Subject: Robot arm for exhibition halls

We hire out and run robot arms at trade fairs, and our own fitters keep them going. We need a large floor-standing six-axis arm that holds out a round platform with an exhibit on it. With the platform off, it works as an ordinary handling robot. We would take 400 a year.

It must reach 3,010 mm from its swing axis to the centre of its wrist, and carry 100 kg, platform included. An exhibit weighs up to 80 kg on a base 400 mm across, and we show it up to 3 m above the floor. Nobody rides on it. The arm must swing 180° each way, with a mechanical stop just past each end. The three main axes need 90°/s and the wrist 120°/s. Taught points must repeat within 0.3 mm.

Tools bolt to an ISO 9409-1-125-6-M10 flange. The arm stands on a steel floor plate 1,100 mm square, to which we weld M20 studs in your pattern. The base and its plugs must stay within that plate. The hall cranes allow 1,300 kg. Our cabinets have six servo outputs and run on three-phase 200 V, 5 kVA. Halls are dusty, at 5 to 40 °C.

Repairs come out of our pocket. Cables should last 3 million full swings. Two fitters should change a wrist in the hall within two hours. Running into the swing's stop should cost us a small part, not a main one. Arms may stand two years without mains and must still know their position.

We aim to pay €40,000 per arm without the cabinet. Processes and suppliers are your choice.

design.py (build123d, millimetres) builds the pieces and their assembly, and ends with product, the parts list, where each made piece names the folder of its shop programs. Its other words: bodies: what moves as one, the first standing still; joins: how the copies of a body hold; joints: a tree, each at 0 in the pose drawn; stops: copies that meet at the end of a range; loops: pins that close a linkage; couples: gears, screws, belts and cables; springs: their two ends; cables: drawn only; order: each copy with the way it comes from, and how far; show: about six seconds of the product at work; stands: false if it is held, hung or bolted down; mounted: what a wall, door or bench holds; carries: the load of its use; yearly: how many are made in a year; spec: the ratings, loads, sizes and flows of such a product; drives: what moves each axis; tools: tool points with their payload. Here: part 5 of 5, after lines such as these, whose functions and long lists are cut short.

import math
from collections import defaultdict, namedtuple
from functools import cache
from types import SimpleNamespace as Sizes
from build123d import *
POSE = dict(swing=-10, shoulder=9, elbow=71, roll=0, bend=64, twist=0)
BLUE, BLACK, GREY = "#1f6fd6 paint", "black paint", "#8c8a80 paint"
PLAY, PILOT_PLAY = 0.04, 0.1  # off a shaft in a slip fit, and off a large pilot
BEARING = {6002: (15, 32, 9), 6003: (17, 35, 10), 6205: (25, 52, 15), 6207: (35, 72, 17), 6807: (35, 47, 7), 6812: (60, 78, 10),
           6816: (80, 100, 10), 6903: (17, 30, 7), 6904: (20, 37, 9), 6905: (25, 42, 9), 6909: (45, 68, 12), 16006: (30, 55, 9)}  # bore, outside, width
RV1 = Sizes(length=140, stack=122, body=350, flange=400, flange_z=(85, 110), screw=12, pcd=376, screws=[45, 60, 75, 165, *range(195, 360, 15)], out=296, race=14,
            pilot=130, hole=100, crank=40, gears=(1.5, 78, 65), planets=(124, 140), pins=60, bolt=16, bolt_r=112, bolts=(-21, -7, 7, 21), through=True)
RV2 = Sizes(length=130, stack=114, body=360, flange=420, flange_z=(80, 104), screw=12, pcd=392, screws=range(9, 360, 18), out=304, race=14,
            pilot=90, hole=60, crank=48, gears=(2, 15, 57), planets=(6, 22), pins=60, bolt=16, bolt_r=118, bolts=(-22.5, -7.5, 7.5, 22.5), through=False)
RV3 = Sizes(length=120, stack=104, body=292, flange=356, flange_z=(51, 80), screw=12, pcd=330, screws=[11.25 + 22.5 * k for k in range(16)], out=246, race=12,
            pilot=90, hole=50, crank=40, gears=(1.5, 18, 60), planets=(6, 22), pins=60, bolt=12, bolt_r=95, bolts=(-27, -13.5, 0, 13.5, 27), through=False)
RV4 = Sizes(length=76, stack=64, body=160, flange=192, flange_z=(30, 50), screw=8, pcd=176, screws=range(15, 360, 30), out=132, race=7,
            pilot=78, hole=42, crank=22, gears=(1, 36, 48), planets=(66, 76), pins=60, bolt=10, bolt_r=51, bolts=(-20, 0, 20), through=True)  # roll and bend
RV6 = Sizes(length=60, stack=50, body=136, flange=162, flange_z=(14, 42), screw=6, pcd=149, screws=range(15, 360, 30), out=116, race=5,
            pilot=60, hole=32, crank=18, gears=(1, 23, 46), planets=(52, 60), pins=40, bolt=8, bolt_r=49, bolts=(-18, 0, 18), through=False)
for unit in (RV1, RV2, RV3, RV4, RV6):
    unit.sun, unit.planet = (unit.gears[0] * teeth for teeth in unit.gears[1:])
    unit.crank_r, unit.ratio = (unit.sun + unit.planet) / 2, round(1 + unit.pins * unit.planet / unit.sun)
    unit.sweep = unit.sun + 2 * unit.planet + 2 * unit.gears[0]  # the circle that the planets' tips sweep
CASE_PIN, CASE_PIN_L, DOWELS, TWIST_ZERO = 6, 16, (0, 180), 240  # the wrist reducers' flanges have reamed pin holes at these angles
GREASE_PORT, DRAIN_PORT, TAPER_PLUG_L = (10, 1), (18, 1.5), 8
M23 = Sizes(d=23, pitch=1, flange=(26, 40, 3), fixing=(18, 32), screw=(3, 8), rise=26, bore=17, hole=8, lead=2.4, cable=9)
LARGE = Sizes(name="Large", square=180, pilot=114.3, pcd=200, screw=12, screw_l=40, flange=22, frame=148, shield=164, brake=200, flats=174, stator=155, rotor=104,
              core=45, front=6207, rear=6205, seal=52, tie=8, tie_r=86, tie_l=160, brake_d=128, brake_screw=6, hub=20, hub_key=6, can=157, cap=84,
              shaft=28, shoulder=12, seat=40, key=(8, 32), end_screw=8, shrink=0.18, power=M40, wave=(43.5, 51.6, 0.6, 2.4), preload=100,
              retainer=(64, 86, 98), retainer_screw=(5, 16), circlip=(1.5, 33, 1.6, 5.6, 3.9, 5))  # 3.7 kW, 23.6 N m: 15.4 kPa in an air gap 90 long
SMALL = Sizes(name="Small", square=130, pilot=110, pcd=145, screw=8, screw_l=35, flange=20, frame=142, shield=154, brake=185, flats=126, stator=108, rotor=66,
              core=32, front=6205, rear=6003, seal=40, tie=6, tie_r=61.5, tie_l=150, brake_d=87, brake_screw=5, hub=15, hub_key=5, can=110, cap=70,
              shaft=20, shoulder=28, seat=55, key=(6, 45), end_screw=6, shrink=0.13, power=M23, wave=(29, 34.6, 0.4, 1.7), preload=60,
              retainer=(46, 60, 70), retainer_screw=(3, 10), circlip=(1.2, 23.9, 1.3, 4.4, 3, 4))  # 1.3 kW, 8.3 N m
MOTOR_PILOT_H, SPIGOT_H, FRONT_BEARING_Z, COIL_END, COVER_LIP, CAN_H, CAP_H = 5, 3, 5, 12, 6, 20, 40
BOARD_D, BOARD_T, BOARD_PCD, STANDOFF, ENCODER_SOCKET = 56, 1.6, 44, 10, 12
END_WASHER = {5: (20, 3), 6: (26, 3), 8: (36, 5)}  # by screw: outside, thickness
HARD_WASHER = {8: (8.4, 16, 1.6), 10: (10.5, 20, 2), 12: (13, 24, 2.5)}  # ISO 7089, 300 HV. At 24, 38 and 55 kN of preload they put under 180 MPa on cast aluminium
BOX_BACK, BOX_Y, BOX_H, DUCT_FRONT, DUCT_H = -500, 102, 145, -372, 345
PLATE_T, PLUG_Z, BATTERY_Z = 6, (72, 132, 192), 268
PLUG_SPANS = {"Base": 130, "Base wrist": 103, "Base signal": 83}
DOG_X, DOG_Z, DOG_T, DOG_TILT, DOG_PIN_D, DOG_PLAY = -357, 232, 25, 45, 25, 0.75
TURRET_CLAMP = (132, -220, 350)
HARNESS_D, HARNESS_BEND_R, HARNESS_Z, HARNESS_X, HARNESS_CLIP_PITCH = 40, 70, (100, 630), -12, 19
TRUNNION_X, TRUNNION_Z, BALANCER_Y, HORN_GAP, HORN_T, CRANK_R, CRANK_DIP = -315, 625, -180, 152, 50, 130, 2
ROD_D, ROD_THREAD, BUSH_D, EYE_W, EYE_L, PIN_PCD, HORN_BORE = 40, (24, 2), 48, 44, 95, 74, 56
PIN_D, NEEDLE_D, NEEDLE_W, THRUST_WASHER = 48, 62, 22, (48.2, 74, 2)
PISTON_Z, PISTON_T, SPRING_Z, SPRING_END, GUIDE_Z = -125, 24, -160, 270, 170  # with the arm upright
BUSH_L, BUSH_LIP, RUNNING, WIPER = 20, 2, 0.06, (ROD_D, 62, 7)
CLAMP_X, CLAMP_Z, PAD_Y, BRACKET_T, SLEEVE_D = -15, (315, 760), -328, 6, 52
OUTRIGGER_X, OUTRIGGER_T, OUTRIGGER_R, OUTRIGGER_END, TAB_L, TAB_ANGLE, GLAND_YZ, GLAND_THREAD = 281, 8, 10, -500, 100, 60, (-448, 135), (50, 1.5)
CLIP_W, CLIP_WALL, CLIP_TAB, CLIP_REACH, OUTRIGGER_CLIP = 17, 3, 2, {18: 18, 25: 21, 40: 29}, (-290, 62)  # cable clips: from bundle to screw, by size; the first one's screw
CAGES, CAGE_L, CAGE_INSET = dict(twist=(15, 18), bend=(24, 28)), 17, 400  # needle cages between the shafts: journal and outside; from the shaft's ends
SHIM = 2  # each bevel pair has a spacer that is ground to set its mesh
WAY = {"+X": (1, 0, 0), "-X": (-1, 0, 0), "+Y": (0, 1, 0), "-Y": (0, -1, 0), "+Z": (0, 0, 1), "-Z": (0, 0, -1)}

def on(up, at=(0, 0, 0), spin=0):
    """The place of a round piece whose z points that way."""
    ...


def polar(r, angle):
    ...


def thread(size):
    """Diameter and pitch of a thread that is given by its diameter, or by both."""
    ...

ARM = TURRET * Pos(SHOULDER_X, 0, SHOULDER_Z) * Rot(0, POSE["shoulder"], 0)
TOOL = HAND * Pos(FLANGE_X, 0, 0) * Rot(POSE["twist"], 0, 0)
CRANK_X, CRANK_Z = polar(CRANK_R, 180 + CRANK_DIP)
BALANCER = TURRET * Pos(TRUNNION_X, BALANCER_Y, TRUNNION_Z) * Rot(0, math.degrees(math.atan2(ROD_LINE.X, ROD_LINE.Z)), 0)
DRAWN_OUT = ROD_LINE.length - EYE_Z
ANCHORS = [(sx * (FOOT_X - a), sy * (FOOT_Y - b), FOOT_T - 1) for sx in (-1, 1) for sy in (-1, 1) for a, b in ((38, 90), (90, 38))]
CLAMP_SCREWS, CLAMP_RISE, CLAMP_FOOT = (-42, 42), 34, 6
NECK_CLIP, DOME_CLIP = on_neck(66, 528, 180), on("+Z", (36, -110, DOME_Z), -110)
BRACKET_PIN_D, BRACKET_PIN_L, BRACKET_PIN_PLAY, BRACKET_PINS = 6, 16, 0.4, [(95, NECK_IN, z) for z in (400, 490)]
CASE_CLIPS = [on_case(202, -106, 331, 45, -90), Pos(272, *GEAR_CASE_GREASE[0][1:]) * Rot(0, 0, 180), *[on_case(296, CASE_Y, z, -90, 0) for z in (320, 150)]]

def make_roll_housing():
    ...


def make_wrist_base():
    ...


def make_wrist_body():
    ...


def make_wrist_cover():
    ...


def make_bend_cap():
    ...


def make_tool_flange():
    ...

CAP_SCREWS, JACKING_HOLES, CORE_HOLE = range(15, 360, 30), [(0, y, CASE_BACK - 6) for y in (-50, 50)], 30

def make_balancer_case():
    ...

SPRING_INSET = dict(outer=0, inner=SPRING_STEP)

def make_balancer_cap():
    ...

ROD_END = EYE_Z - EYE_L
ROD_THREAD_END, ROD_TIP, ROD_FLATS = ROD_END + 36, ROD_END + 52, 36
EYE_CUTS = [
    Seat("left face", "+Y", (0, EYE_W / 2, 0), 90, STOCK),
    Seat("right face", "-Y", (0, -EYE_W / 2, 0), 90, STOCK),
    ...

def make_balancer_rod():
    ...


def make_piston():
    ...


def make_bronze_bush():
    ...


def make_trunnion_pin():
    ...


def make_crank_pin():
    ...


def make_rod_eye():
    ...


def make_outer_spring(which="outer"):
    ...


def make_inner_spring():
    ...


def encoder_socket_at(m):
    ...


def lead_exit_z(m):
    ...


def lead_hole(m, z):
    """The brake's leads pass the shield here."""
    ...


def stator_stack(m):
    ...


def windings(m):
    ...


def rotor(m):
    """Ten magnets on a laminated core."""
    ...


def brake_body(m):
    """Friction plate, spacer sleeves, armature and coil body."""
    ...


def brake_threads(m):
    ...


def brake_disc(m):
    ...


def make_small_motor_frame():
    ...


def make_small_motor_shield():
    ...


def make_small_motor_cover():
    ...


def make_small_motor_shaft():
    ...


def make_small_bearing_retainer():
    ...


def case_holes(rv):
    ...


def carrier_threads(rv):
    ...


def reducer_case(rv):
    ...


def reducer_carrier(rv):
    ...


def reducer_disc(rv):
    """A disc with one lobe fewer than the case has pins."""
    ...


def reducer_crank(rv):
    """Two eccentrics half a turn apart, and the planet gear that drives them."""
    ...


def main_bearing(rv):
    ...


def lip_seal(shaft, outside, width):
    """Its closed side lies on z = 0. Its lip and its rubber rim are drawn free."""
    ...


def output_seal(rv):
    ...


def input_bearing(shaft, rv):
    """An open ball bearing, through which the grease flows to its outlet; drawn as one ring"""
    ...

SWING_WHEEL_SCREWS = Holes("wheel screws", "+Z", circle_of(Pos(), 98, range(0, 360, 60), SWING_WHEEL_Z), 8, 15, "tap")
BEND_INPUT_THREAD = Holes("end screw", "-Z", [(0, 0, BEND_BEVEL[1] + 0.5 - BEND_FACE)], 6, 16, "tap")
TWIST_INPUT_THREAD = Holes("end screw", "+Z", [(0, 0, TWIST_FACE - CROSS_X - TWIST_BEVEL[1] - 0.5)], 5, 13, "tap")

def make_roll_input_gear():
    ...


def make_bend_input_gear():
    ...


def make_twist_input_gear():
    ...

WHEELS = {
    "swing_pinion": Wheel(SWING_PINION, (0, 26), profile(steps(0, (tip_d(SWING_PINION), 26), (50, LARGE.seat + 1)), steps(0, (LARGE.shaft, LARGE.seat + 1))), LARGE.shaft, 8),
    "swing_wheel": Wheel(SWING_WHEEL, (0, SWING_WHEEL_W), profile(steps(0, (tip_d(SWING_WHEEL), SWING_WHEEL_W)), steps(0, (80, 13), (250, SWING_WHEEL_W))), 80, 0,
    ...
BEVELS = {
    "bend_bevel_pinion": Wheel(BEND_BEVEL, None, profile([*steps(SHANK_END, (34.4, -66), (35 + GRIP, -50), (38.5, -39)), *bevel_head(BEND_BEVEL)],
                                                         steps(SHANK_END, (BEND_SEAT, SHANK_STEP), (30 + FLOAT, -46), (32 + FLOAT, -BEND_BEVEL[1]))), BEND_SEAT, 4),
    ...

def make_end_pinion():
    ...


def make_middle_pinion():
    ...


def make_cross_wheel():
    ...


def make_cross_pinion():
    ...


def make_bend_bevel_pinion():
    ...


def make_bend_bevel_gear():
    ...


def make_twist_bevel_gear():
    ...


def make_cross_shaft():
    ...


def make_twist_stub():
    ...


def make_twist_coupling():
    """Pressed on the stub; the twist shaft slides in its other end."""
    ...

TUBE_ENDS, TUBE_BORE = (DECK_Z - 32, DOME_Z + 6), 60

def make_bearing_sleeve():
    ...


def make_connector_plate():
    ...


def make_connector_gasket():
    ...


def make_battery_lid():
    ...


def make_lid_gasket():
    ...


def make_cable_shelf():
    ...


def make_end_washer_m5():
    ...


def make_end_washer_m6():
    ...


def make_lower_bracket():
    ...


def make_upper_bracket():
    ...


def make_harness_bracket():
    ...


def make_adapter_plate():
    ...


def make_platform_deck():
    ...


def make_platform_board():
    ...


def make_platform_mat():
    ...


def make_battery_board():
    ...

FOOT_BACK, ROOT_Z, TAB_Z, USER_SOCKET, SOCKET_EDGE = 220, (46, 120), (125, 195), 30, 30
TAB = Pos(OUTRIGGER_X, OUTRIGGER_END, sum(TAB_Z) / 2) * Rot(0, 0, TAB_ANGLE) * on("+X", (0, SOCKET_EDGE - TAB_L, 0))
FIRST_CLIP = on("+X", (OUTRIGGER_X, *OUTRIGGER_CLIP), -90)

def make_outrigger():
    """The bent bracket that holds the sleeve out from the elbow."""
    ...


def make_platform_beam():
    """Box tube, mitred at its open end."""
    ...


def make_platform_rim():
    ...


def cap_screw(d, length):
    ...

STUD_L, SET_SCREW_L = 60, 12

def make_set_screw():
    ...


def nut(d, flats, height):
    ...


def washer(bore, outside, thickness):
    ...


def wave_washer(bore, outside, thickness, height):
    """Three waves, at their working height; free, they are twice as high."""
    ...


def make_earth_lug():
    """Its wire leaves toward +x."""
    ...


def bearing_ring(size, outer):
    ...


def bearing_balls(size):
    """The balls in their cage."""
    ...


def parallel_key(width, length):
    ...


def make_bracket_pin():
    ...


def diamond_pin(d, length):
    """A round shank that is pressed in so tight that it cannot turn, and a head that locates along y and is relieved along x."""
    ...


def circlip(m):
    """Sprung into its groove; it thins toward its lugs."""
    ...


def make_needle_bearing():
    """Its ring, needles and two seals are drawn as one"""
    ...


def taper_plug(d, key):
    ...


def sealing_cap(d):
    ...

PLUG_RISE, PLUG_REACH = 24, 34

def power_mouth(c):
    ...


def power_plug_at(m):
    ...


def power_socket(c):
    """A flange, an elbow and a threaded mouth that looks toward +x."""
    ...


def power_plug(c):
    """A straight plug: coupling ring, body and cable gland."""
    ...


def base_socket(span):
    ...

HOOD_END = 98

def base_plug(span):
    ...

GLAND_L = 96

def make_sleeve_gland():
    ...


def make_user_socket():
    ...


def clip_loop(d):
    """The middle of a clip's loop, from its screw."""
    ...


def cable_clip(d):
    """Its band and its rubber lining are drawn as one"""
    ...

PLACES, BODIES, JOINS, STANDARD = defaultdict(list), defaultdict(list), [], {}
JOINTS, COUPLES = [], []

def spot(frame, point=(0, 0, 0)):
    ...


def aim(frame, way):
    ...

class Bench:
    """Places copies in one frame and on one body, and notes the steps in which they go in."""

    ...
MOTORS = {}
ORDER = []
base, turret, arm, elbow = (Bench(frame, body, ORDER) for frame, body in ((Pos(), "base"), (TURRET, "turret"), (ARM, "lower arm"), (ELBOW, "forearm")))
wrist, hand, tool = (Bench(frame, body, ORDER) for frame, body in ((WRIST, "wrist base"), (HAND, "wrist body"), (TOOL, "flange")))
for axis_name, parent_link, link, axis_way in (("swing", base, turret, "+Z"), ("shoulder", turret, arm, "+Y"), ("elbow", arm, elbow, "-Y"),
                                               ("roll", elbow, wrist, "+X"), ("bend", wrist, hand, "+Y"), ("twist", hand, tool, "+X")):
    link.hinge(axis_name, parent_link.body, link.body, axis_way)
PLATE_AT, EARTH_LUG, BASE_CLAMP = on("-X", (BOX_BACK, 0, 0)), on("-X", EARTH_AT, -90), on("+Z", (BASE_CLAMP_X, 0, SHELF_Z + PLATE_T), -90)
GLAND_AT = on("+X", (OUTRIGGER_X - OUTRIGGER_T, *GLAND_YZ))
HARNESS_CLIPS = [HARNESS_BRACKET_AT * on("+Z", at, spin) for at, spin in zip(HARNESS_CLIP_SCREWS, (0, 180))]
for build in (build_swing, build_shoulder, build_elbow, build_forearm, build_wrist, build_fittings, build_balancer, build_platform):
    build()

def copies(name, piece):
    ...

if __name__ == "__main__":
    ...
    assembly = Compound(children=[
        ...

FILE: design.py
        *copies("Small motor shaft", make_small_motor_shaft()),  # Small motor shaft
        *copies("Small bearing retainer", make_small_bearing_retainer()),  # Small bearing retainer
        *copies("Screw M3x10", cap_screw(3, 10)),  # Screw M3x10
        *copies("Small circlip", circlip(SMALL)),  # Small circlip
        *copies("Motor washer M8", washer(*HARD_WASHER[8])),  # Motor washer M8
        *copies("Small motor frame", make_small_motor_frame()),  # Small motor frame
        *copies("Small stator", stator_stack(SMALL)),  # Small stator
        *copies("Small windings", windings(SMALL)),  # Small windings
        *copies("Small rotor", rotor(SMALL)),  # Small rotor
        *copies("Bearing 6003 inner", bearing_ring(6003, outer=False)),  # Bearing 6003 inner
        *copies("Bearing 6003 outer", bearing_ring(6003, outer=True)),  # Bearing 6003 outer
        *copies("Bearing 6003 balls", bearing_balls(6003)),  # Bearing 6003 balls
        *copies("Small wave washer", wave_washer(*SMALL.wave)),  # Small wave washer
        *copies("Small motor shield", make_small_motor_shield()),  # Small motor shield
        *copies("Small brake", brake_body(SMALL)),  # Small brake
        *copies("Small brake disc", brake_disc(SMALL)),  # Small brake disc
        *copies("Screw M5x40", cap_screw(5, 40)),  # Screw M5x40
        *copies("Small motor cover", make_small_motor_cover()),  # Small motor cover
        *copies("Screw M6x150", cap_screw(6, 150)),  # Screw M6x150
        *copies("Small power socket", power_socket(M23)),  # Small power socket
        *copies("Screw M3x8", cap_screw(3, 8)),  # Screw M3x8
        *copies("Key 6x45", parallel_key(6, 45)),  # Key 6x45
        *copies("End pinion", make_end_pinion()),  # End pinion
        *copies("End washer M6", make_end_washer_m6()),  # End washer M6
        *copies("Screw M8x35", cap_screw(8, 35)),  # Screw M8x35
        *copies("Small power plug", power_plug(M23)),  # Small power plug
        *copies("Middle pinion", make_middle_pinion()),  # Middle pinion
        *copies("Screw M16x45", cap_screw(16, 45)),  # Screw M16x45
        *copies("Screw M16x50", cap_screw(16, 50)),  # Screw M16x50
        *copies("Roll housing", make_roll_housing()),  # Roll housing
        *copies("Case pin", diamond_pin(CASE_PIN, CASE_PIN_L)),  # Case pin
        *copies("Hard washer M10", washer(*HARD_WASHER[10])),  # Hard washer M10
        *copies("Screw M10x45", cap_screw(10, 45)),  # Screw M10x45
        *copies("Wrist base", make_wrist_base()),  # Wrist base
        *copies("Bearing 6807 inner", bearing_ring(6807, outer=False)),  # Bearing 6807 inner
        *copies("Bearing 6807 outer", bearing_ring(6807, outer=True)),  # Bearing 6807 outer
        *copies("Bearing 6807 balls", bearing_balls(6807)),  # Bearing 6807 balls
        *copies("Bend bevel pinion", make_bend_bevel_pinion()),  # Bend bevel pinion
        *copies("Twist stub", make_twist_stub()),  # Twist stub
        *copies("Twist coupling", make_twist_coupling()),  # Twist coupling
        *copies("Bearing 6903 inner", bearing_ring(6903, outer=False)),  # Bearing 6903 inner
        *copies("Bearing 6903 outer", bearing_ring(6903, outer=True)),  # Bearing 6903 outer
        *copies("Bearing 6903 balls", bearing_balls(6903)),  # Bearing 6903 balls
        *copies("Outlet plug", taper_plug(GREASE_PORT[0], 5)),  # Outlet plug
        *copies("Wrist crankshaft", reducer_crank(RV4)),  # Wrist crankshaft
        *copies("Wrist carrier", reducer_carrier(RV4)),  # Wrist carrier
        *copies("Wrist cycloid disc", reducer_disc(RV4)),  # Wrist cycloid disc
        *copies("Wrist reducer case", reducer_case(RV4)),  # Wrist reducer case
        *copies("Wrist main bearing", main_bearing(RV4)),  # Wrist main bearing
        *copies("Wrist output seal", output_seal(RV4)),  # Wrist output seal
        *copies("Roll input bearing", input_bearing(RV4.sun, RV4)),  # Roll input bearing
        *copies("Roll input gear", make_roll_input_gear()),  # Roll input gear

        *copies("Screw M10x70", cap_screw(10, 70)),  # Screw M10x70
        *copies("Spacer 15x2", washer(15 + PILOT_PLAY, 20, SHIM)),  # Spacer 15x2
        *copies("Twist bevel gear", make_twist_bevel_gear()),  # Twist bevel gear
        *copies("End washer M5", make_end_washer_m5()),  # End washer M5
        *copies("Screw M5x10", cap_screw(5, 10)),  # Screw M5x10
        *copies("Nose cap", sealing_cap(80)),  # Nose cap
        *copies("Wrist body", make_wrist_body()),  # Wrist body
        *copies("Cross shaft", make_cross_shaft()),  # Cross shaft
        *copies("Spacer 20x2", washer(20 + PILOT_PLAY, 25, SHIM)),  # Spacer 20x2
        *copies("Bearing 6904 inner", bearing_ring(6904, outer=False)),  # Bearing 6904 inner
        *copies("Bearing 6904 outer", bearing_ring(6904, outer=True)),  # Bearing 6904 outer
        *copies("Bearing 6904 balls", bearing_balls(6904)),  # Bearing 6904 balls
        *copies("Spacer 20x19", washer(20 + PILOT_PLAY, 25, 19)),  # Spacer 20x19
        *copies("Bearing sleeve", make_bearing_sleeve()),  # Bearing sleeve
        *copies("Bearing 6812 inner", bearing_ring(6812, outer=False)),  # Bearing 6812 inner
        *copies("Bearing 6812 outer", bearing_ring(6812, outer=True)),  # Bearing 6812 outer
        *copies("Bearing 6812 balls", bearing_balls(6812)),  # Bearing 6812 balls
        *copies("Spacer 20x4", washer(20 + PILOT_PLAY, 25, 4)),  # Spacer 20x4
        *copies("Cross wheel", make_cross_wheel()),  # Cross wheel
        *copies("Cross pinion", make_cross_pinion()),  # Cross pinion
        *copies("Wrist cover", make_wrist_cover()),  # Wrist cover
        *copies("Screw M6x20", cap_screw(6, 20)),  # Screw M6x20
        *copies("Bend input bearing", input_bearing(20, RV4)),  # Bend input bearing
        *copies("Bend input gear", make_bend_input_gear()),  # Bend input gear
        *copies("Bend bevel gear", make_bend_bevel_gear()),  # Bend bevel gear
        *copies("Bend cap", make_bend_cap()),  # Bend cap
        *copies("Hard washer M8", washer(*HARD_WASHER[8])),  # Hard washer M8
        *copies("Screw M8x55", cap_screw(8, 55)),  # Screw M8x55
        *copies("Twist crankshaft", reducer_crank(RV6)),  # Twist crankshaft
        *copies("Twist carrier", reducer_carrier(RV6)),  # Twist carrier
        *copies("Twist cycloid disc", reducer_disc(RV6)),  # Twist cycloid disc
        *copies("Twist reducer case", reducer_case(RV6)),  # Twist reducer case
        *copies("Twist main bearing", main_bearing(RV6)),  # Twist main bearing
        *copies("Twist output seal", output_seal(RV6)),  # Twist output seal
        *copies("Twist input bearing", input_bearing(15, RV6)),  # Twist input bearing
        *copies("Twist input gear", make_twist_input_gear()),  # Twist input gear
        *copies("Bearing 16006 inner", bearing_ring(16006, outer=False)),  # Bearing 16006 inner
        *copies("Bearing 16006 outer", bearing_ring(16006, outer=True)),  # Bearing 16006 outer
        *copies("Bearing 16006 balls", bearing_balls(16006)),  # Bearing 16006 balls
        *copies("Screw M6x40", cap_screw(6, 40)),  # Screw M6x40
        *copies("Tool flange", make_tool_flange()),  # Tool flange
        *copies("Screw M8x20", cap_screw(8, 20)),  # Screw M8x20
        *copies("Balancer cap", make_balancer_cap()),  # Balancer cap
        *copies("Bronze bush", make_bronze_bush()),  # Bronze bush
        *copies("Balancer rod", make_balancer_rod()),  # Balancer rod
        *copies("Inner spring", make_inner_spring()),  # Inner spring
        *copies("Outer spring", make_outer_spring()),  # Outer spring
        *copies("Piston", make_piston()),  # Piston
        *copies("Piston nut", nut(ROD_THREAD[0], 36, 21.5)),  # Piston nut
        *copies("Balancer case", make_balancer_case()),  # Balancer case
        *copies("Screw M8x40", cap_screw(8, 40)),  # Screw M8x40
        *copies("Rod eye", make_rod_eye()),  # Rod eye
        *copies("Seal 40x62", lip_seal(*WIPER)),  # Seal 40x62
        *copies("Set screw", make_set_screw()),  # Set screw
        *copies("Core plug", sealing_cap(CORE_HOLE + 1)),  # Core plug
        *copies("Needle bearing", make_needle_bearing()),  # Needle bearing
        *copies("Thrust washer", washer(*THRUST_WASHER)),  # Thrust washer
        *copies("Trunnion pin", make_trunnion_pin()),  # Trunnion pin
        *copies("Crank pin", make_crank_pin()),  # Crank pin
        *copies("Earth lug", make_earth_lug()),  # Earth lug
        *copies("Earth washer", washer(6.4, 12, 1.6)),  # Earth washer
        *copies("Screw M6x10", cap_screw(6, 10)),  # Screw M6x10
        *copies("Connector gasket", make_connector_gasket()),  # Connector gasket
        *copies("Stop washer M6", washer(6.4, 12, 1.6)),  # Stop washer M6
        *copies("Connector plate", make_connector_plate()),  # Connector plate
        *copies("Cable shelf", make_cable_shelf()),  # Cable shelf
        *copies("Base socket", base_socket(PLUG_SPANS["Base"])),  # Base socket
        *copies("Base wrist socket", base_socket(PLUG_SPANS["Base wrist"])),  # Base wrist socket
        *copies("Base signal socket", base_socket(PLUG_SPANS["Base signal"])),  # Base signal socket
        *copies("Screw M4x10", cap_screw(4, 10)),  # Screw M4x10
        *copies("Screw M6x16", cap_screw(6, 16)),  # Screw M6x16
        *copies("Lid gasket", make_lid_gasket()),  # Lid gasket
        *copies("Stop washer M4", washer(4.3, 9, 0.8)),  # Stop washer M4
        *copies("Battery lid", make_battery_lid()),  # Battery lid
        *copies("Battery board", make_battery_board()),  # Battery board
        *copies("Screw M4x12", cap_screw(4, 12)),  # Screw M4x12
        *copies("Base plug", base_plug(PLUG_SPANS["Base"])),  # Base plug
        *copies("Base wrist plug", base_plug(PLUG_SPANS["Base wrist"])),  # Base wrist plug
        *copies("Base signal plug", base_plug(PLUG_SPANS["Base signal"])),  # Base signal plug
        *copies("Lower bracket", make_lower_bracket()),  # Lower bracket
        *copies("Upper bracket", make_upper_bracket()),  # Upper bracket
        *copies("Outrigger", make_outrigger()),  # Outrigger
        *copies("Sleeve gland", make_sleeve_gland()),  # Sleeve gland
        *copies("Gland nut", nut(GLAND_THREAD[0], 60, 6)),  # Gland nut
        *copies("User socket", make_user_socket()),  # User socket
        *copies("Socket nut", nut(USER_SOCKET, 36, 6)),  # Socket nut
        *copies("Bracket pin", make_bracket_pin()),  # Bracket pin
        *copies("Harness bracket", make_harness_bracket()),  # Harness bracket
        *copies("Cable clip 40", cable_clip(40)),  # Cable clip 40
        *copies("Cable clip 25", cable_clip(25)),  # Cable clip 25
        *copies("Cable clip 18", cable_clip(18)),  # Cable clip 18
        *copies("Adapter plate", make_adapter_plate()),  # Adapter plate
        *copies("Platform beam", make_platform_beam()),  # Platform beam
        *copies("Platform deck", make_platform_deck()),  # Platform deck
        *copies("Platform rim", make_platform_rim()),  # Platform rim
        *copies("Platform board", make_platform_board()),  # Platform board
        *copies("Platform mat", make_platform_mat()),  # Platform mat
        *copies("Screw M10x30", cap_screw(10, 30)),  # Screw M10x30
    ])

# ---------------------------------------------------------------- Pieces

IRON, ALLOY, GEAR_STEEL, SHAFT_STEEL, MILD = "ductile iron", "aluminium A356", "case-hardening steel 16MnCr5", "alloy steel 42CrMo4", "mild steel S235"
MADE = [
    (IRON, BLUE, ["Base", "Turret", "Lower arm", "Elbow housing", "Gear case", "Wrist base", "Wrist body", "Balancer case", "Balancer cap", "Rod eye"]),
    (IRON, "blackened steel", ["Piston"]),
    (ALLOY, BLUE, ["Forearm", "Roll housing", "Wrist cover", "Bend cap"]),
    (ALLOY, BLACK, [f"{m.name} motor {part}" for m in (LARGE, SMALL) for part in ("flange", "shield", "cover")]),
    ("aluminium 6063-T6", BLACK, ["Large motor frame", "Small motor frame"]),
    ("aluminium 6061-T6", "aluminium", ["Bearing ring"]),
    (GEAR_STEEL, "steel", [name.replace("_", " ").capitalize() for name in (*WHEELS, *BEVELS)]),
    (SHAFT_STEEL, "steel", ["Large motor shaft", "Small motor shaft", "Twist shaft", "Bend shaft", "Roll shaft", "Twist stub", "Twist coupling", "Bearing sleeve", "Cable tube", "Dog pin"]),
    (GEAR_STEEL, BLUE, ["Trunnion pin", "Crank pin"]),
    (SHAFT_STEEL, "chrome", ["Balancer rod"]),
    (SHAFT_STEEL, "zinc steel", ["Tool flange"]),
    ("phosphor bronze", "bronze", ["Bronze bush"]),
    ("brass C360", "brass", ["Magnet holder"]),
    ("spring steel", BLACK, ["Outer spring", "Inner spring"]),
    (MILD, BLUE, ["Connector plate", "Cable shelf", "Battery lid", "Hub cap"]),
    ("structural steel S355", BLUE, ["Stop dog"]),
    (MILD, "blackened steel", [*[f"End washer M{d}" for d in END_WASHER], "Large bearing retainer", "Small bearing retainer"]),
    (MILD, BLACK, ["Lower bracket", "Upper bracket", "Harness bracket", "Outrigger", "Platform rim"]),
    (MILD, GREY, ["Adapter plate", "Platform beam", "Platform deck"]),
    ("plywood", BLACK, ["Platform board"]),
    ("rubber", "black rubber", ["Platform mat", "Connector gasket", "Lid gasket"]),
    ("FR4", "green", ["Encoder board", "Battery board"]),
]


def bought(name, material, finish, grams, *threads):
    return {"bought": name, "material": material, "finish": finish, "grams": grams, **({"threads": list(threads)} if threads else {})}


def along_z(male, size, z0, z1):
    return {"male": male, "d": thread(size)[0], "pitch": thread(size)[1], "from": [0, 0, z0], "to": [0, 0, z1]}


def tapped(holes):
    return [{**along_z(False, holes.d, 0, 0), "from": list(at), "to": list(Vector(at) - Vector(WAY[holes.up]) * holes.depth)} for at in holes.at]


def reducer_pieces(name, rv, torque, kilos, inputs):
    """The parts of one bought reducer share its catalogue mass."""
    unit = f"two-stage cycloidal reducer {rv.flange}, {rv.ratio} to 1, {torque} N m, with main bearings"
    share = lambda part: round(kilos * 1000 * part)
    return {f"{name} reducer case": bought(unit, SHAFT_STEEL, BLUE, share(0.33), *(tapped(case_holes(rv)) if rv is RV1 else ())),
            f"{name} carrier": bought(unit, SHAFT_STEEL, "steel", share(0.39), *(() if rv.through else tapped(carrier_threads(rv)))),
            f"{name} cycloid disc": bought(unit, "bearing steel 100Cr6", "blackened steel", share(0.07)),
            f"{name} crankshaft": bought(unit, GEAR_STEEL, "bright steel", share(0.03)),
            f"{name} main bearing": bought(unit, "bearing steel 100Cr6", "bright steel", share(0.02)),
            f"{name} output seal": bought(unit, "rubber NBR", "black rubber", share(0.003)),
            **{piece: bought(unit, GEAR_STEEL, "bright steel", grams, *threads) for piece, (grams, *threads) in inputs.items()}}


def motor_pieces(m, rating, grams, brake, brake_grams):
    kit, stop = f"frameless AC servo motor {m.stator}, 200 V, {rating}", f"built-in servo holding brake, closed by springs, {brake} N m, 24 V, bore {m.hub}, {m.brake_d} x {m.brake - m.shield}"
    wave = "wave spring washer {1} x {0} x {2}, {preload} N".format(*m.wave, preload=m.preload)
    return {f"{m.name} stator": bought(kit, "laminated silicon steel", "steel", grams[0]), f"{m.name} windings": bought(kit, "copper, potted", "copper", grams[1]),
            f"{m.name} rotor": bought(kit, "steel ring with neodymium magnets", "nickel", grams[2]),
            f"{m.name} brake": bought(stop, MILD, "zinc steel", brake_grams[0], *tapped(brake_threads(m))),
            f"{m.name} brake disc": bought(stop, "steel hub, aluminium disc with linings", "black linings", brake_grams[1]),
            f"{m.name} wave washer": {"bought": wave, "material": "spring steel", "finish": "bright steel", "flexible": True},
            f"{m.name} circlip": {"bought": "shaft circlip DIN 471 {} x {}, groove {} x {}".format(BEARING[m.front][0], *m.circlip), "material": "spring steel", "finish": "blackened steel"}}


def connector_pieces(name, d, rating):
    return {f"{name} socket": bought(f"keyed circular panel socket M{d}, {rating}", "brass", "nickel", d, along_z(True, (d, 1), 0, -7), along_z(True, (d, 1), 3, 14)),
            f"{name} plug": bought(f"keyed right-angle cable plug M{d} with coupling ring, {rating}", "PA6", "black plastic", 3 * d, along_z(False, (d, 1), 4, 14))}


def power_pieces(m, rating, grams):
    c, size = m.power, (m.power.d, m.power.pitch)
    mouth = {**along_z(True, size, 0, 0), "from": spot(power_mouth(c), (0, 0, -10)), "to": spot(power_mouth(c))}
    return {f"{m.name} power socket": bought(f"keyed angled motor socket M{c.d} with flange, {rating}", "zinc", "black paint", grams, mouth),
            f"{m.name} power plug": bought(f"keyed motor cable plug M{c.d} with coupling ring, {rating}", "zinc", "black paint", grams, along_z(False, size, -10, 0))}


THRUST_BEARING = "needle thrust bearing AXK 1629 with two races AS 1629"
BASE_CONNECTORS = {"Base": "24B, 10 contacts 1000 V 70 A, 12 contacts 10 A and earth", "Base wrist": "16B, 9 contacts 690 V 40 A, 12 contacts 10 A and earth",
                   "Base signal": "10B, 75 contacts 60 V 4 A"}
PIECES = {
    **{name: {"folder": name.lower().replace(" ", "_"), "material": material, "finish": finish} for material, finish, names in MADE for name in names},
    **STANDARD,
    **reducer_pieces("Swing", RV1, 3900, 72, {"Swing input gear": (2900, *tapped(SWING_WHEEL_SCREWS)), "Swing input bearing": (150,)}),
    **reducer_pieces("Shoulder", RV2, 4400, 70, {"Shoulder input gear": (800,)}),
    **reducer_pieces("Elbow", RV3, 3900, 46, {"Elbow input gear": (670,)}),
    **reducer_pieces("Wrist", RV4, 840, 9.6, {"Roll input gear": (280,), "Roll input bearing": (20,), "Bend input gear": (350, *tapped(BEND_INPUT_THREAD)), "Bend input bearing": (60,)}),
    **reducer_pieces("Twist", RV6, 490, 6, {"Twist input gear": (140, *tapped(TWIST_INPUT_THREAD)), "Twist input bearing": (30,)}),
    **motor_pieces(LARGE, "3.7 kW, 23.6 N m at 1500 rpm, 4000 at most", (4800, 3400, 4500), 43, (2400, 330)),
    **motor_pieces(SMALL, "1.3 kW, 8.3 N m at 1500 rpm, 4000 at most", (2800, 1400, 1700), 19, (900, 130)),
    **power_pieces(LARGE, "3 phases and earth 630 V 75 A, 2 brake pins", 320),
    **power_pieces(SMALL, "3 phases and earth 630 V 30 A, 2 brake pins", 100),
    **connector_pieces("Encoder", ENCODER_SOCKET, "A-coded, 8 pins, 30 V 2 A"),
    "Encoder magnet": {"bought": "MAGNET 6x3"},  # magnetised across its diameter
    "Standoff": bought("male-female hexagon standoff M3 x 10 + 6, 5.5 across flats, brass", "brass", "brass", 2, along_z(True, 3, -0.75, -6), along_z(False, 3, STANDOFF, 4)),
    "Anchor stud": {"bought": f"ROD M20x{STUD_L}", "finish": "blackened steel"},
    "Anchor nut": {"bought": "ISO7040 M20", "finish": "blackened steel"},
    "Anchor washer": {"bought": "ISO7089 M20"},
    "Earth washer": {"bought": "ISO7089 M6"},
    "Earth lug": bought("bare ring terminal 6 mm2, M6", "copper, tinned", "tin", 2.1),
    "Dowel": {"bought": "ISO2338 10x24"},
    "Bracket pin": {"bought": f"ISO2338 {BRACKET_PIN_D}x{BRACKET_PIN_L}"},
    "Diamond dowel": bought("diamond locating pin 10 x 24, hardened and ground, press-fit shank", "steel", "bright steel", 12),
    "Case pin": bought(f"diamond locating pin {CASE_PIN} x {CASE_PIN_L}, hardened and ground, press-fit shank", "steel", "bright steel", 3),
    "Needle bearing": bought(f"needle roller bearing RNA 4908-2RS, sealed ({PIN_D} x {NEEDLE_D} x {NEEDLE_W})", "bearing steel 100Cr6", "steel", 150),
    "Thrust washer": bought("plain thrust washer 48 x 74 x 2, steel-backed PTFE and bronze", "steel", "bronze", 38),
    **{name: bought("taper screw plug DIN 906 M{}x{:g}, hexagon socket".format(*size), "zinc steel", "zinc steel", grams, along_z(True, size, 0, -TAPER_PLUG_L))
       for name, size, grams in (("Outlet plug", GREASE_PORT, 4), ("Drain plug", DRAIN_PORT, 13))},
    "Piston nut": bought("all-metal lock nut ISO 10513 M24x2", "steel", "zinc steel", 110, along_z(False, ROD_THREAD, 0, 21.5)),
    "Thrust race": bought(THRUST_BEARING, "bearing steel 100Cr6", "steel", 3),
    "Thrust cage": bought(THRUST_BEARING, "bearing steel 100Cr6", "steel", 4),
    **{f"{axis.title()} shaft cage": bought(f"split needle roller and cage assembly K {d} x {outside} x {CAGE_L}, in two halves", "bearing steel 100Cr6", "steel", round(d / 5))
       for axis, (d, outside) in CAGES.items()},
    "Nose cap": bought("rubber-covered sealing cap 80 x 8", "steel", BLUE, 48),
    "Core plug": bought(f"rubber blanking plug for a {CORE_HOLE} hole", "rubber", "black rubber", 4),
    "Set screw": {"bought": f"ISO4026 M12x{SET_SCREW_L}", "finish": "blackened steel"},
    "Grease nipple": bought("grease nipple M10x1, DIN 71412 A, straight", "zinc steel", "zinc steel", 6, along_z(True, GREASE_PORT, 0, -5.5)),
    "Grease plug": bought("screw plug DIN908 M10x1, steel, hexagon socket 5", "zinc steel", "zinc steel", 7, along_z(True, GREASE_PORT, 0, -8)),
    "Stop buffer": bought("rubber stop buffer 40 x 14, stud M8 x 20", "rubber", "black rubber", 45, along_z(True, 8, 0, -20)),
    **{f"{name} {part}": bought(f"keyed heavy-duty modular connector with hood and latch, size {contacts}", "aluminium", "aluminium", share * PLUG_SPANS[name])
       for name, contacts in BASE_CONNECTORS.items() for part, share in (("socket", 3), ("plug", 4))},
    "Sleeve gland": bought("conduit gland M50x1.5 for a 52 sleeve", "PA6", "black plastic", 160, along_z(True, GLAND_THREAD, 0, 16)),
    "Gland nut": bought("gland lock nut M50x1.5", "PA6", "black plastic", 10, along_z(False, GLAND_THREAD, 0, 6)),
    "User socket": bought("keyed circular panel socket M30 with cap, 24 pins, 60 V 2 A", "aluminium", "aluminium", 90, along_z(True, (USER_SOCKET, 1), 0, -16)),
    "Socket nut": bought("panel nut M30x1", "brass", "nickel", 20, along_z(False, (USER_SOCKET, 1), 0, 6)),
    "Tube grommet": bought(f"rubber end grommet for a {TUBE_BORE} bore", "rubber", "black rubber", 12),
    "Sleeve clamp": bought("hinged conduit clamp 52", "aluminium", "aluminium", 190),
    **{f"Cable clip {d}": bought(f"rubber-lined steel cable clamp {d} x 15, M6", "zinc steel", "black rubber", d // 2 + 6) for d in CLIP_REACH},
}
ROD_THREADS = [along_z(True, ROD_THREAD, PISTON_Z - PISTON_T - 26, PISTON_Z - PISTON_T + 4), along_z(True, ROD_THREAD, ROD_THREAD_END, ROD_END + 4)]
PIECES["Balancer rod"]["threads"], PIECES["Rod eye"]["threads"] = ROD_THREADS, tapped(EYE_CUTS[-1])

# ---------------------------------------------------------------- Cables

Guide = namedtuple("Guide", "body at way")


def via(link, *points):
    """Points that a cable passes, each with its direction there."""
    return [Guide(link.body, Vector(spot(link.frame, at)), Vector(aim(link.frame, way))) for at, way in points]


def beside(guides, across):
    """The same way, a little to one side."""
    across, moved = Vector(across), []
    for before, here in zip(guides[:1] + guides, guides):
        turn = before.way.cross(here.way)
        if turn.length > 1e-6:
            across = across.rotate(Axis((0, 0, 0), turn), before.way.get_angle(here.way))
        moved.append(here._replace(at=here.at + across))
    return moved


def cable(d, guides, finish="black rubber"):
    return {"d": d, "finish": finish, "through": [[body, [round(v, 2) for v in at], [round(v, 4) for v in way]] for body, at, way in guides]}


def through_clamp(link, place):
    return via(link.at(place), *[((0, y, CLAMP_RISE), "+Y") for y in (-30, 30)])


def through_clip(place, d, way=1, link=elbow):
    return via(link.at(place), *[(tuple(clip_loop(d) + Vector(0, way * y)), (0, way, 0)) for y in (-9, 9)])


ON_THE_BRACKET = [through_clip(HARNESS_CLIPS[0], HARNESS_D, 1, turret)[0], through_clip(HARNESS_CLIPS[1], HARNESS_D, -1, turret)[1]]
UP_THE_TUBE = through_clamp(base, BASE_CLAMP) + via(base, ((-HARNESS_BEND_R, 0, HARNESS_Z[0] - HARNESS_BEND_R), "+X"), ((0, 0, HARNESS_Z[0]), "+Z")) + ON_THE_BRACKET
ACROSS_THE_TURRET = (via(turret, ((-13, 1, 686), (-0.1, 0, 1)), ((-68, 0, 736), "-X"), ((-146, 0, 654), "-Z"), ((-132, -8, 510), (0.3, -0.1, -1)), ((-66, -42, 430), (1, -0.4, -0.6)))
                     + through_clip(DOME_CLIP, HARNESS_D, 1, turret))
SLEEVE = [*through_clamp(turret, Pos(TURRET_CLAMP) * Rot(0, 0, 180)), *via(turret, ((134, -388, 432), (0.05, -1, 0.85)), ((158, -452, 570), (0.26, -0.03, 1))),
          *[guide for z in CLAMP_Z for guide in through_clamp(arm, on("-Y", (CLAMP_X, PAD_Y - BRACKET_T, z)))], *via(arm, ((-108, -436, 1050), (-0.1, -0.15, 1))),
          *via(elbow.at(GLAND_AT), ((0, 0, -GLAND_L), "+Z"), ((0, 0, -12), "+Z"))]
OUT_OF_THE_GLAND = via(elbow.at(GLAND_AT), ((0, 0, 16), "+Z"))
TO_THE_GLAND = UP_THE_TUBE + ACROSS_THE_TURRET + SLEEVE + OUT_OF_THE_GLAND
TRUNK = TO_THE_GLAND + via(elbow, ((348, -395, 122), (0, 1, -0.3))) + through_clip(FIRST_CLIP, 40) + via(elbow, ((304, -208, 170), "+Z"))
OVER_THE_SLANT = via(elbow, ((292, -170, 300), (-0.3, 0.55, 0.8))) + through_clip(CASE_CLIPS[0], 25, -1) + via(elbow, ((0, -108, 362), "-X"))
OVER_THE_TOP = (via(elbow, ((304, -150, 355), (0, 0.6, 0.8))) + through_clip(CASE_CLIPS[1], 25, -1) + via(elbow, ((282, 90, 420), "+Y"), ((275, 149, 360), "-Z"))
                + through_clip(CASE_CLIPS[2], 25))
BRANCHES = dict(swing=via(turret, ((-52, 12, 705), (-0.8, 0.6, 0)), ((-84, 38, 665), "-Z")),
                shoulder=(via(turret, ((-26, 54, 709), (0.1, 1, 0)), ((10, 102, 656), (0.6, 0.1, -1))) + through_clip(NECK_CLIP, 18, -1, turret)
                          + via(turret, ((58, 142, 464), "+Y"), ((56, 310, 590), (0.15, 1, 0.4)), ((108, 370, 628), (1, 0, 0.5)))),
                elbow=OVER_THE_TOP + through_clip(CASE_CLIPS[3], 25) + via(elbow, ((205, 198, -30), (-0.55, 0.25, -1)), ((85, 230, -128), "-X")),
                roll=OVER_THE_SLANT + via(elbow, ((-54, -92, 315), (0, 0.3, -1))),
                bend=OVER_THE_TOP + via(elbow, ((215, 156, 258), "-X"), ((0, 160, 276), "-X"), ((-54, 165, 230), "-Z")),
                twist=OVER_THE_SLANT + via(elbow, ((-52, -66, 340), (0, 1, -0.5))))
# Each cable's place in the trunk, and in the clips of its branch
POWER_LAY = dict(swing=(14, 141), shoulder=(14, 36), elbow=(11, 271), roll=(15.5, 226), bend=(15.5, 316), twist=(15.5, 351))
ENCODER_LAY = dict(swing=(17, 102), shoulder=(17, 75), elbow=(0, 0), roll=(7.5, 201), bend=(7.5, 341), twist=(7.5, 88))
BRANCH_LAY = dict(swing=[(3, 170), (6, 350)], shoulder=[(3, 240), (6, 60)], elbow=[(5.5, 226), (8.5, 126)],
                  bend=[(6.5, 46), (8.5, 326)], roll=[(6.5, 201), (7, 291)], twist=[(6.5, 21), (7, 111)])
USER_LAY = (0, -14.5, -1)


def from_base(plug, across):
    return via(base, ((BOX_BACK - PLATE_T - 12, 1.5 * across[1], PLUG_Z[plug] + across[2] / 2), "+X"), ((BOX_BACK + 12, 1.5 * across[1], PLUG_Z[plug] + across[2] / 2), "+X"),
               ((-405, 1.5 * across[1] + 30 * (plug - 1), 76 + 12 * plug + across[2]), (1, 0, -0.4 * plug)))


def motor_cables(axis):
    """Power with brake, and encoder: from the base to the plugs, and on from the sockets inside."""
    m = MOTORS[axis].size
    motor, c, z = Bench(MOTORS[axis].frame, MOTORS[axis].body), m.power, lead_exit_z(m)
    trunk = UP_THE_TUBE if motor.body == turret.body else TRUNK
    ends = via(motor.at(power_plug_at(m)), ((0, 0, 1.7 * c.d), "-Z")), via(motor.at(encoder_socket_at(m)), ((PLUG_REACH, 0, PLUG_RISE), "-X"))
    lays = POWER_LAY[axis], ENCODER_LAY[axis]
    for d, plug, end, *lay in zip((c.cable, 6), (int(m is SMALL), 2), ends, lays, BRANCH_LAY.get(axis, lays)):
        first, then = ((0, *polar(*place)) for place in lay)
        yield cable(d, from_base(plug, first) + beside(trunk, first) + beside(trunk + BRANCHES[axis], then)[len(trunk):] + end)
    inside, spread, r = m.flats / 2 + c.rise, (c.hole - c.lead) / 2 - 0.7, lead_hole(m, 0)[0].X + 1.5
    for y, up in (polar(spread, a) for a in (180, 270, 360)):
        yield cable(c.lead, via(motor, *[((x, y, z + up), "-X") for x in (inside, m.stator / 2 - 5.5)]))
    yield cable(1.5, via(motor, *[((x, 0, z + spread), "-X") for x in (inside, m.stator / 2 + 2)], *[((r, 0, level), "+Z") for level in (m.frame, m.shield + 14)],
                         ((m.brake_d / 2, 0, m.shield + 24), (-1, 0, 1))))
    pigtail = [((0, 0, CAP_H + 14), "-Z"), ((0, 0, CAP_H - 7), "-Z"), ((-10, 0, 23), "-X"), ((-19, 9, 22), "+Y"), ((-10, 18, 21), "+X"), ((31, 18, 11), (1, 0, -0.3)), ((40, 9, 9), "-Y"),
               ((31, 0, 9), "-X"), ((BOARD_D / 2 - 2, 0, 9), "-X")]
    yield cable(2, via(motor.at(Pos(0, 0, m.brake)), *pigtail))


CABLES = [
    *[run for axis in MOTORS for run in motor_cables(axis)],
    cable(10, from_base(2, USER_LAY) + beside(TO_THE_GLAND, USER_LAY) + via(elbow, ((345, -458, 195), (0, -0.3, 1)), ((325, -530, 275), (-0.4, -0.9, 0)), ((305, -615, 215), "-Z"))
          + via(elbow.at(TAB), ((0, 0, -18), "+Z"), ((0, 0, 0), "+Z"))),
    # The battery's lead has a pair for each encoder cable, which it joins behind socket 3, and a loop, so that its lid comes off
    cable(5, via(Bench(PLACES["Battery board"][0], "base"), ((0, -22, BOARD_T + 1), "+Z"))
          + via(base, ((-430, 0, BATTERY_Z - 22), "+X"), ((-409, 0, BATTERY_Z - 43), "-Z"), *[((x, 0, PLUG_Z[2] + 12), "-X") for x in (-430, BOX_BACK - PLATE_T - 12)])),
    cable(3.6, via(base.at(EARTH_LUG), *[((x, 0, 2.8), "+X") for x in (12, 32)]) + via(base, ((-412, -50, 226), "-X"), ((-440, -50, 185), "-Z"),
          *[((x, -29, PLUG_Z[1] + 10), "-X") for x in (BOX_BACK + 15, BOX_BACK - PLATE_T - 12)]), "green plastic"),
    # At both ends of the twisting run, rubber sheet is wrapped round the cables to 2 over the bore that grips it; it is drawn as squeezed
    cable(SLEEVE_D + 1, through_clamp(base, BASE_CLAMP)),
    cable(HARNESS_D, ON_THE_BRACKET),
    cable(SLEEVE_D, SLEEVE, "#8f8f86 plastic"),
    *[cable(26, via(base, ((BOX_BACK - PLATE_T - HOOD_END, 0, z), "-X"), ((-950 - 2 * z, 28 * k - 28, 13), "-X"), ((-1400, 28 * k - 28, 13), "-X"))) for k, z in enumerate(PLUG_Z)],
]

product = {
    "name": "Six-axis industrial robot, long arm, with show platform",
    "yearly": 400,
    "pieces": PIECES,
    "bodies": BODIES,
    "joins": JOINS,
    "joints": JOINTS,
    "couples": COUPLES,
    "stops": [{"joint": "stop dog", "at": at, "between": ["Stop dog-1", "Base-1"]} for at in (DOG_TILT, -DOG_TILT)],
    "loops": [{"between": ["balancer rod", "lower arm"], "at": spot(ARM, (CRANK_X, BALANCER_Y, CRANK_Z)), "axis": aim(ARM, "+Y")}],
    "springs": [{"copy": f"{which.title()} spring-1", "from": ["balancer rod", spot(BALANCER, (0, 0, SPRING_Z + DRAWN_OUT + inset))], "to": ["balancer case", spot(BALANCER, (0, 0, SPRING_END - inset))]}
                for which, inset in SPRING_INSET.items()],
    # Motor torque x ratio x 0.8, or the reducer's rating where that is less. Ratios: 204, 229, 201, 130.5, 128.9, 81.6
    "drives": [
        {"joint": "swing", "by": MOTORS["swing"].parts, "rated": 3770, "peak": 9400, "speed": 110, "brake": True},
        {"joint": "shoulder", "by": MOTORS["shoulder"].parts, "rated": 4320, "peak": 11000, "speed": 104, "brake": True},
        {"joint": "elbow", "by": MOTORS["elbow"].parts, "rated": 3790, "peak": 9700, "speed": 110, "brake": True},
        {"joint": "roll", "by": MOTORS["roll"].parts, "rated": 840, "peak": 2100, "speed": 175, "brake": True},
        {"joint": "bend", "by": MOTORS["bend"].parts, "rated": 840, "peak": 2100, "speed": 150, "brake": True, "with": "roll"},
        {"joint": "twist", "by": MOTORS["twist"].parts, "rated": 490, "peak": 1220, "speed": 240, "brake": True, "with": "bend"},  # and with roll
    ],
    "tools": [{"on": "Tool flange-1", "at": spot(TOOL), "payload_kg": 100}],
    "carries": [{"on": ["Platform mat-1"], "newtons": 800}],

    # Rails, all from the controller's cabinet, whose two-channel stop circuit cuts the first two:
    #   200 V three-phase from six servo stages with overload trips: 24 A (70 A peak) to each large motor, 10 A (28 A peak) to each small one, each with its earth
    #   24 V from six brake outputs: 1.2 A to each large brake, 0.8 A to each small one
    #   5 V, 0.1 A and a serial line to each encoder board; the battery board's 3.6 V cell keeps their turn counters alive, 6 uA each, and only when the cabinet is off
    # Base plug 1 feeds motors and brakes 1 to 3, plug 2 motors and brakes 4 to 6: 9 power and 6 brake contacts each.
    # Plug 3 takes the encoders (6 x 4 leads and a screen) and the user socket's 24 leads: 54 of its 75 contacts.
    # Each motor has one cable for power and brake, and one for its encoder. Those of axes 3 to 6 go on from the turret in the grey sleeve, then in clips.
    # These twelve and the user cable are torsion-rated robot cables (PUR jacket, served screens, +-360 degrees a metre for 5 million cycles).
    # From the base's clamp to the harness bracket they are laid parallel at swing zero, greased and without ties; the bend in the base gives them slack.
    # Plugs 1 and 2 also bring the earth, which a 6 mm2 lead takes to its own screw in the base, and each power socket's shell to its motor's housing.
    # Inside a motor the brake's two leads are drawn as one strand, and so are the encoder's six
    "cables": CABLES,
    "order": ORDER,
    "show": [
        {"move": {"swing": 10, "shoulder": 55, "elbow": -32, "bend": -89}, "seconds": 2},
        {"move": {"swing": -60, "shoulder": 16, "elbow": -20, "bend": -38}, "seconds": 1.5},
        {"move": {"swing": 125, "shoulder": 20, "elbow": 18, "roll": 40, "bend": -20, "twist": 80}, "seconds": 2.5},
        {"move": dict.fromkeys(POSE, 0), "seconds": 2},
    ],
    "stands": False,
    "mounted": ["Base-1", *[f"Anchor stud-{k + 1}" for k in range(len(ANCHORS))]],  # on the cell's steel floor plate
    "spec": {"grams": 1120000 + 18000, "volts": 200, "watts": 5000, "mates": [["Tool flange-1", "PCD 125"]]},  # the platform's 18 kg is an estimate
}
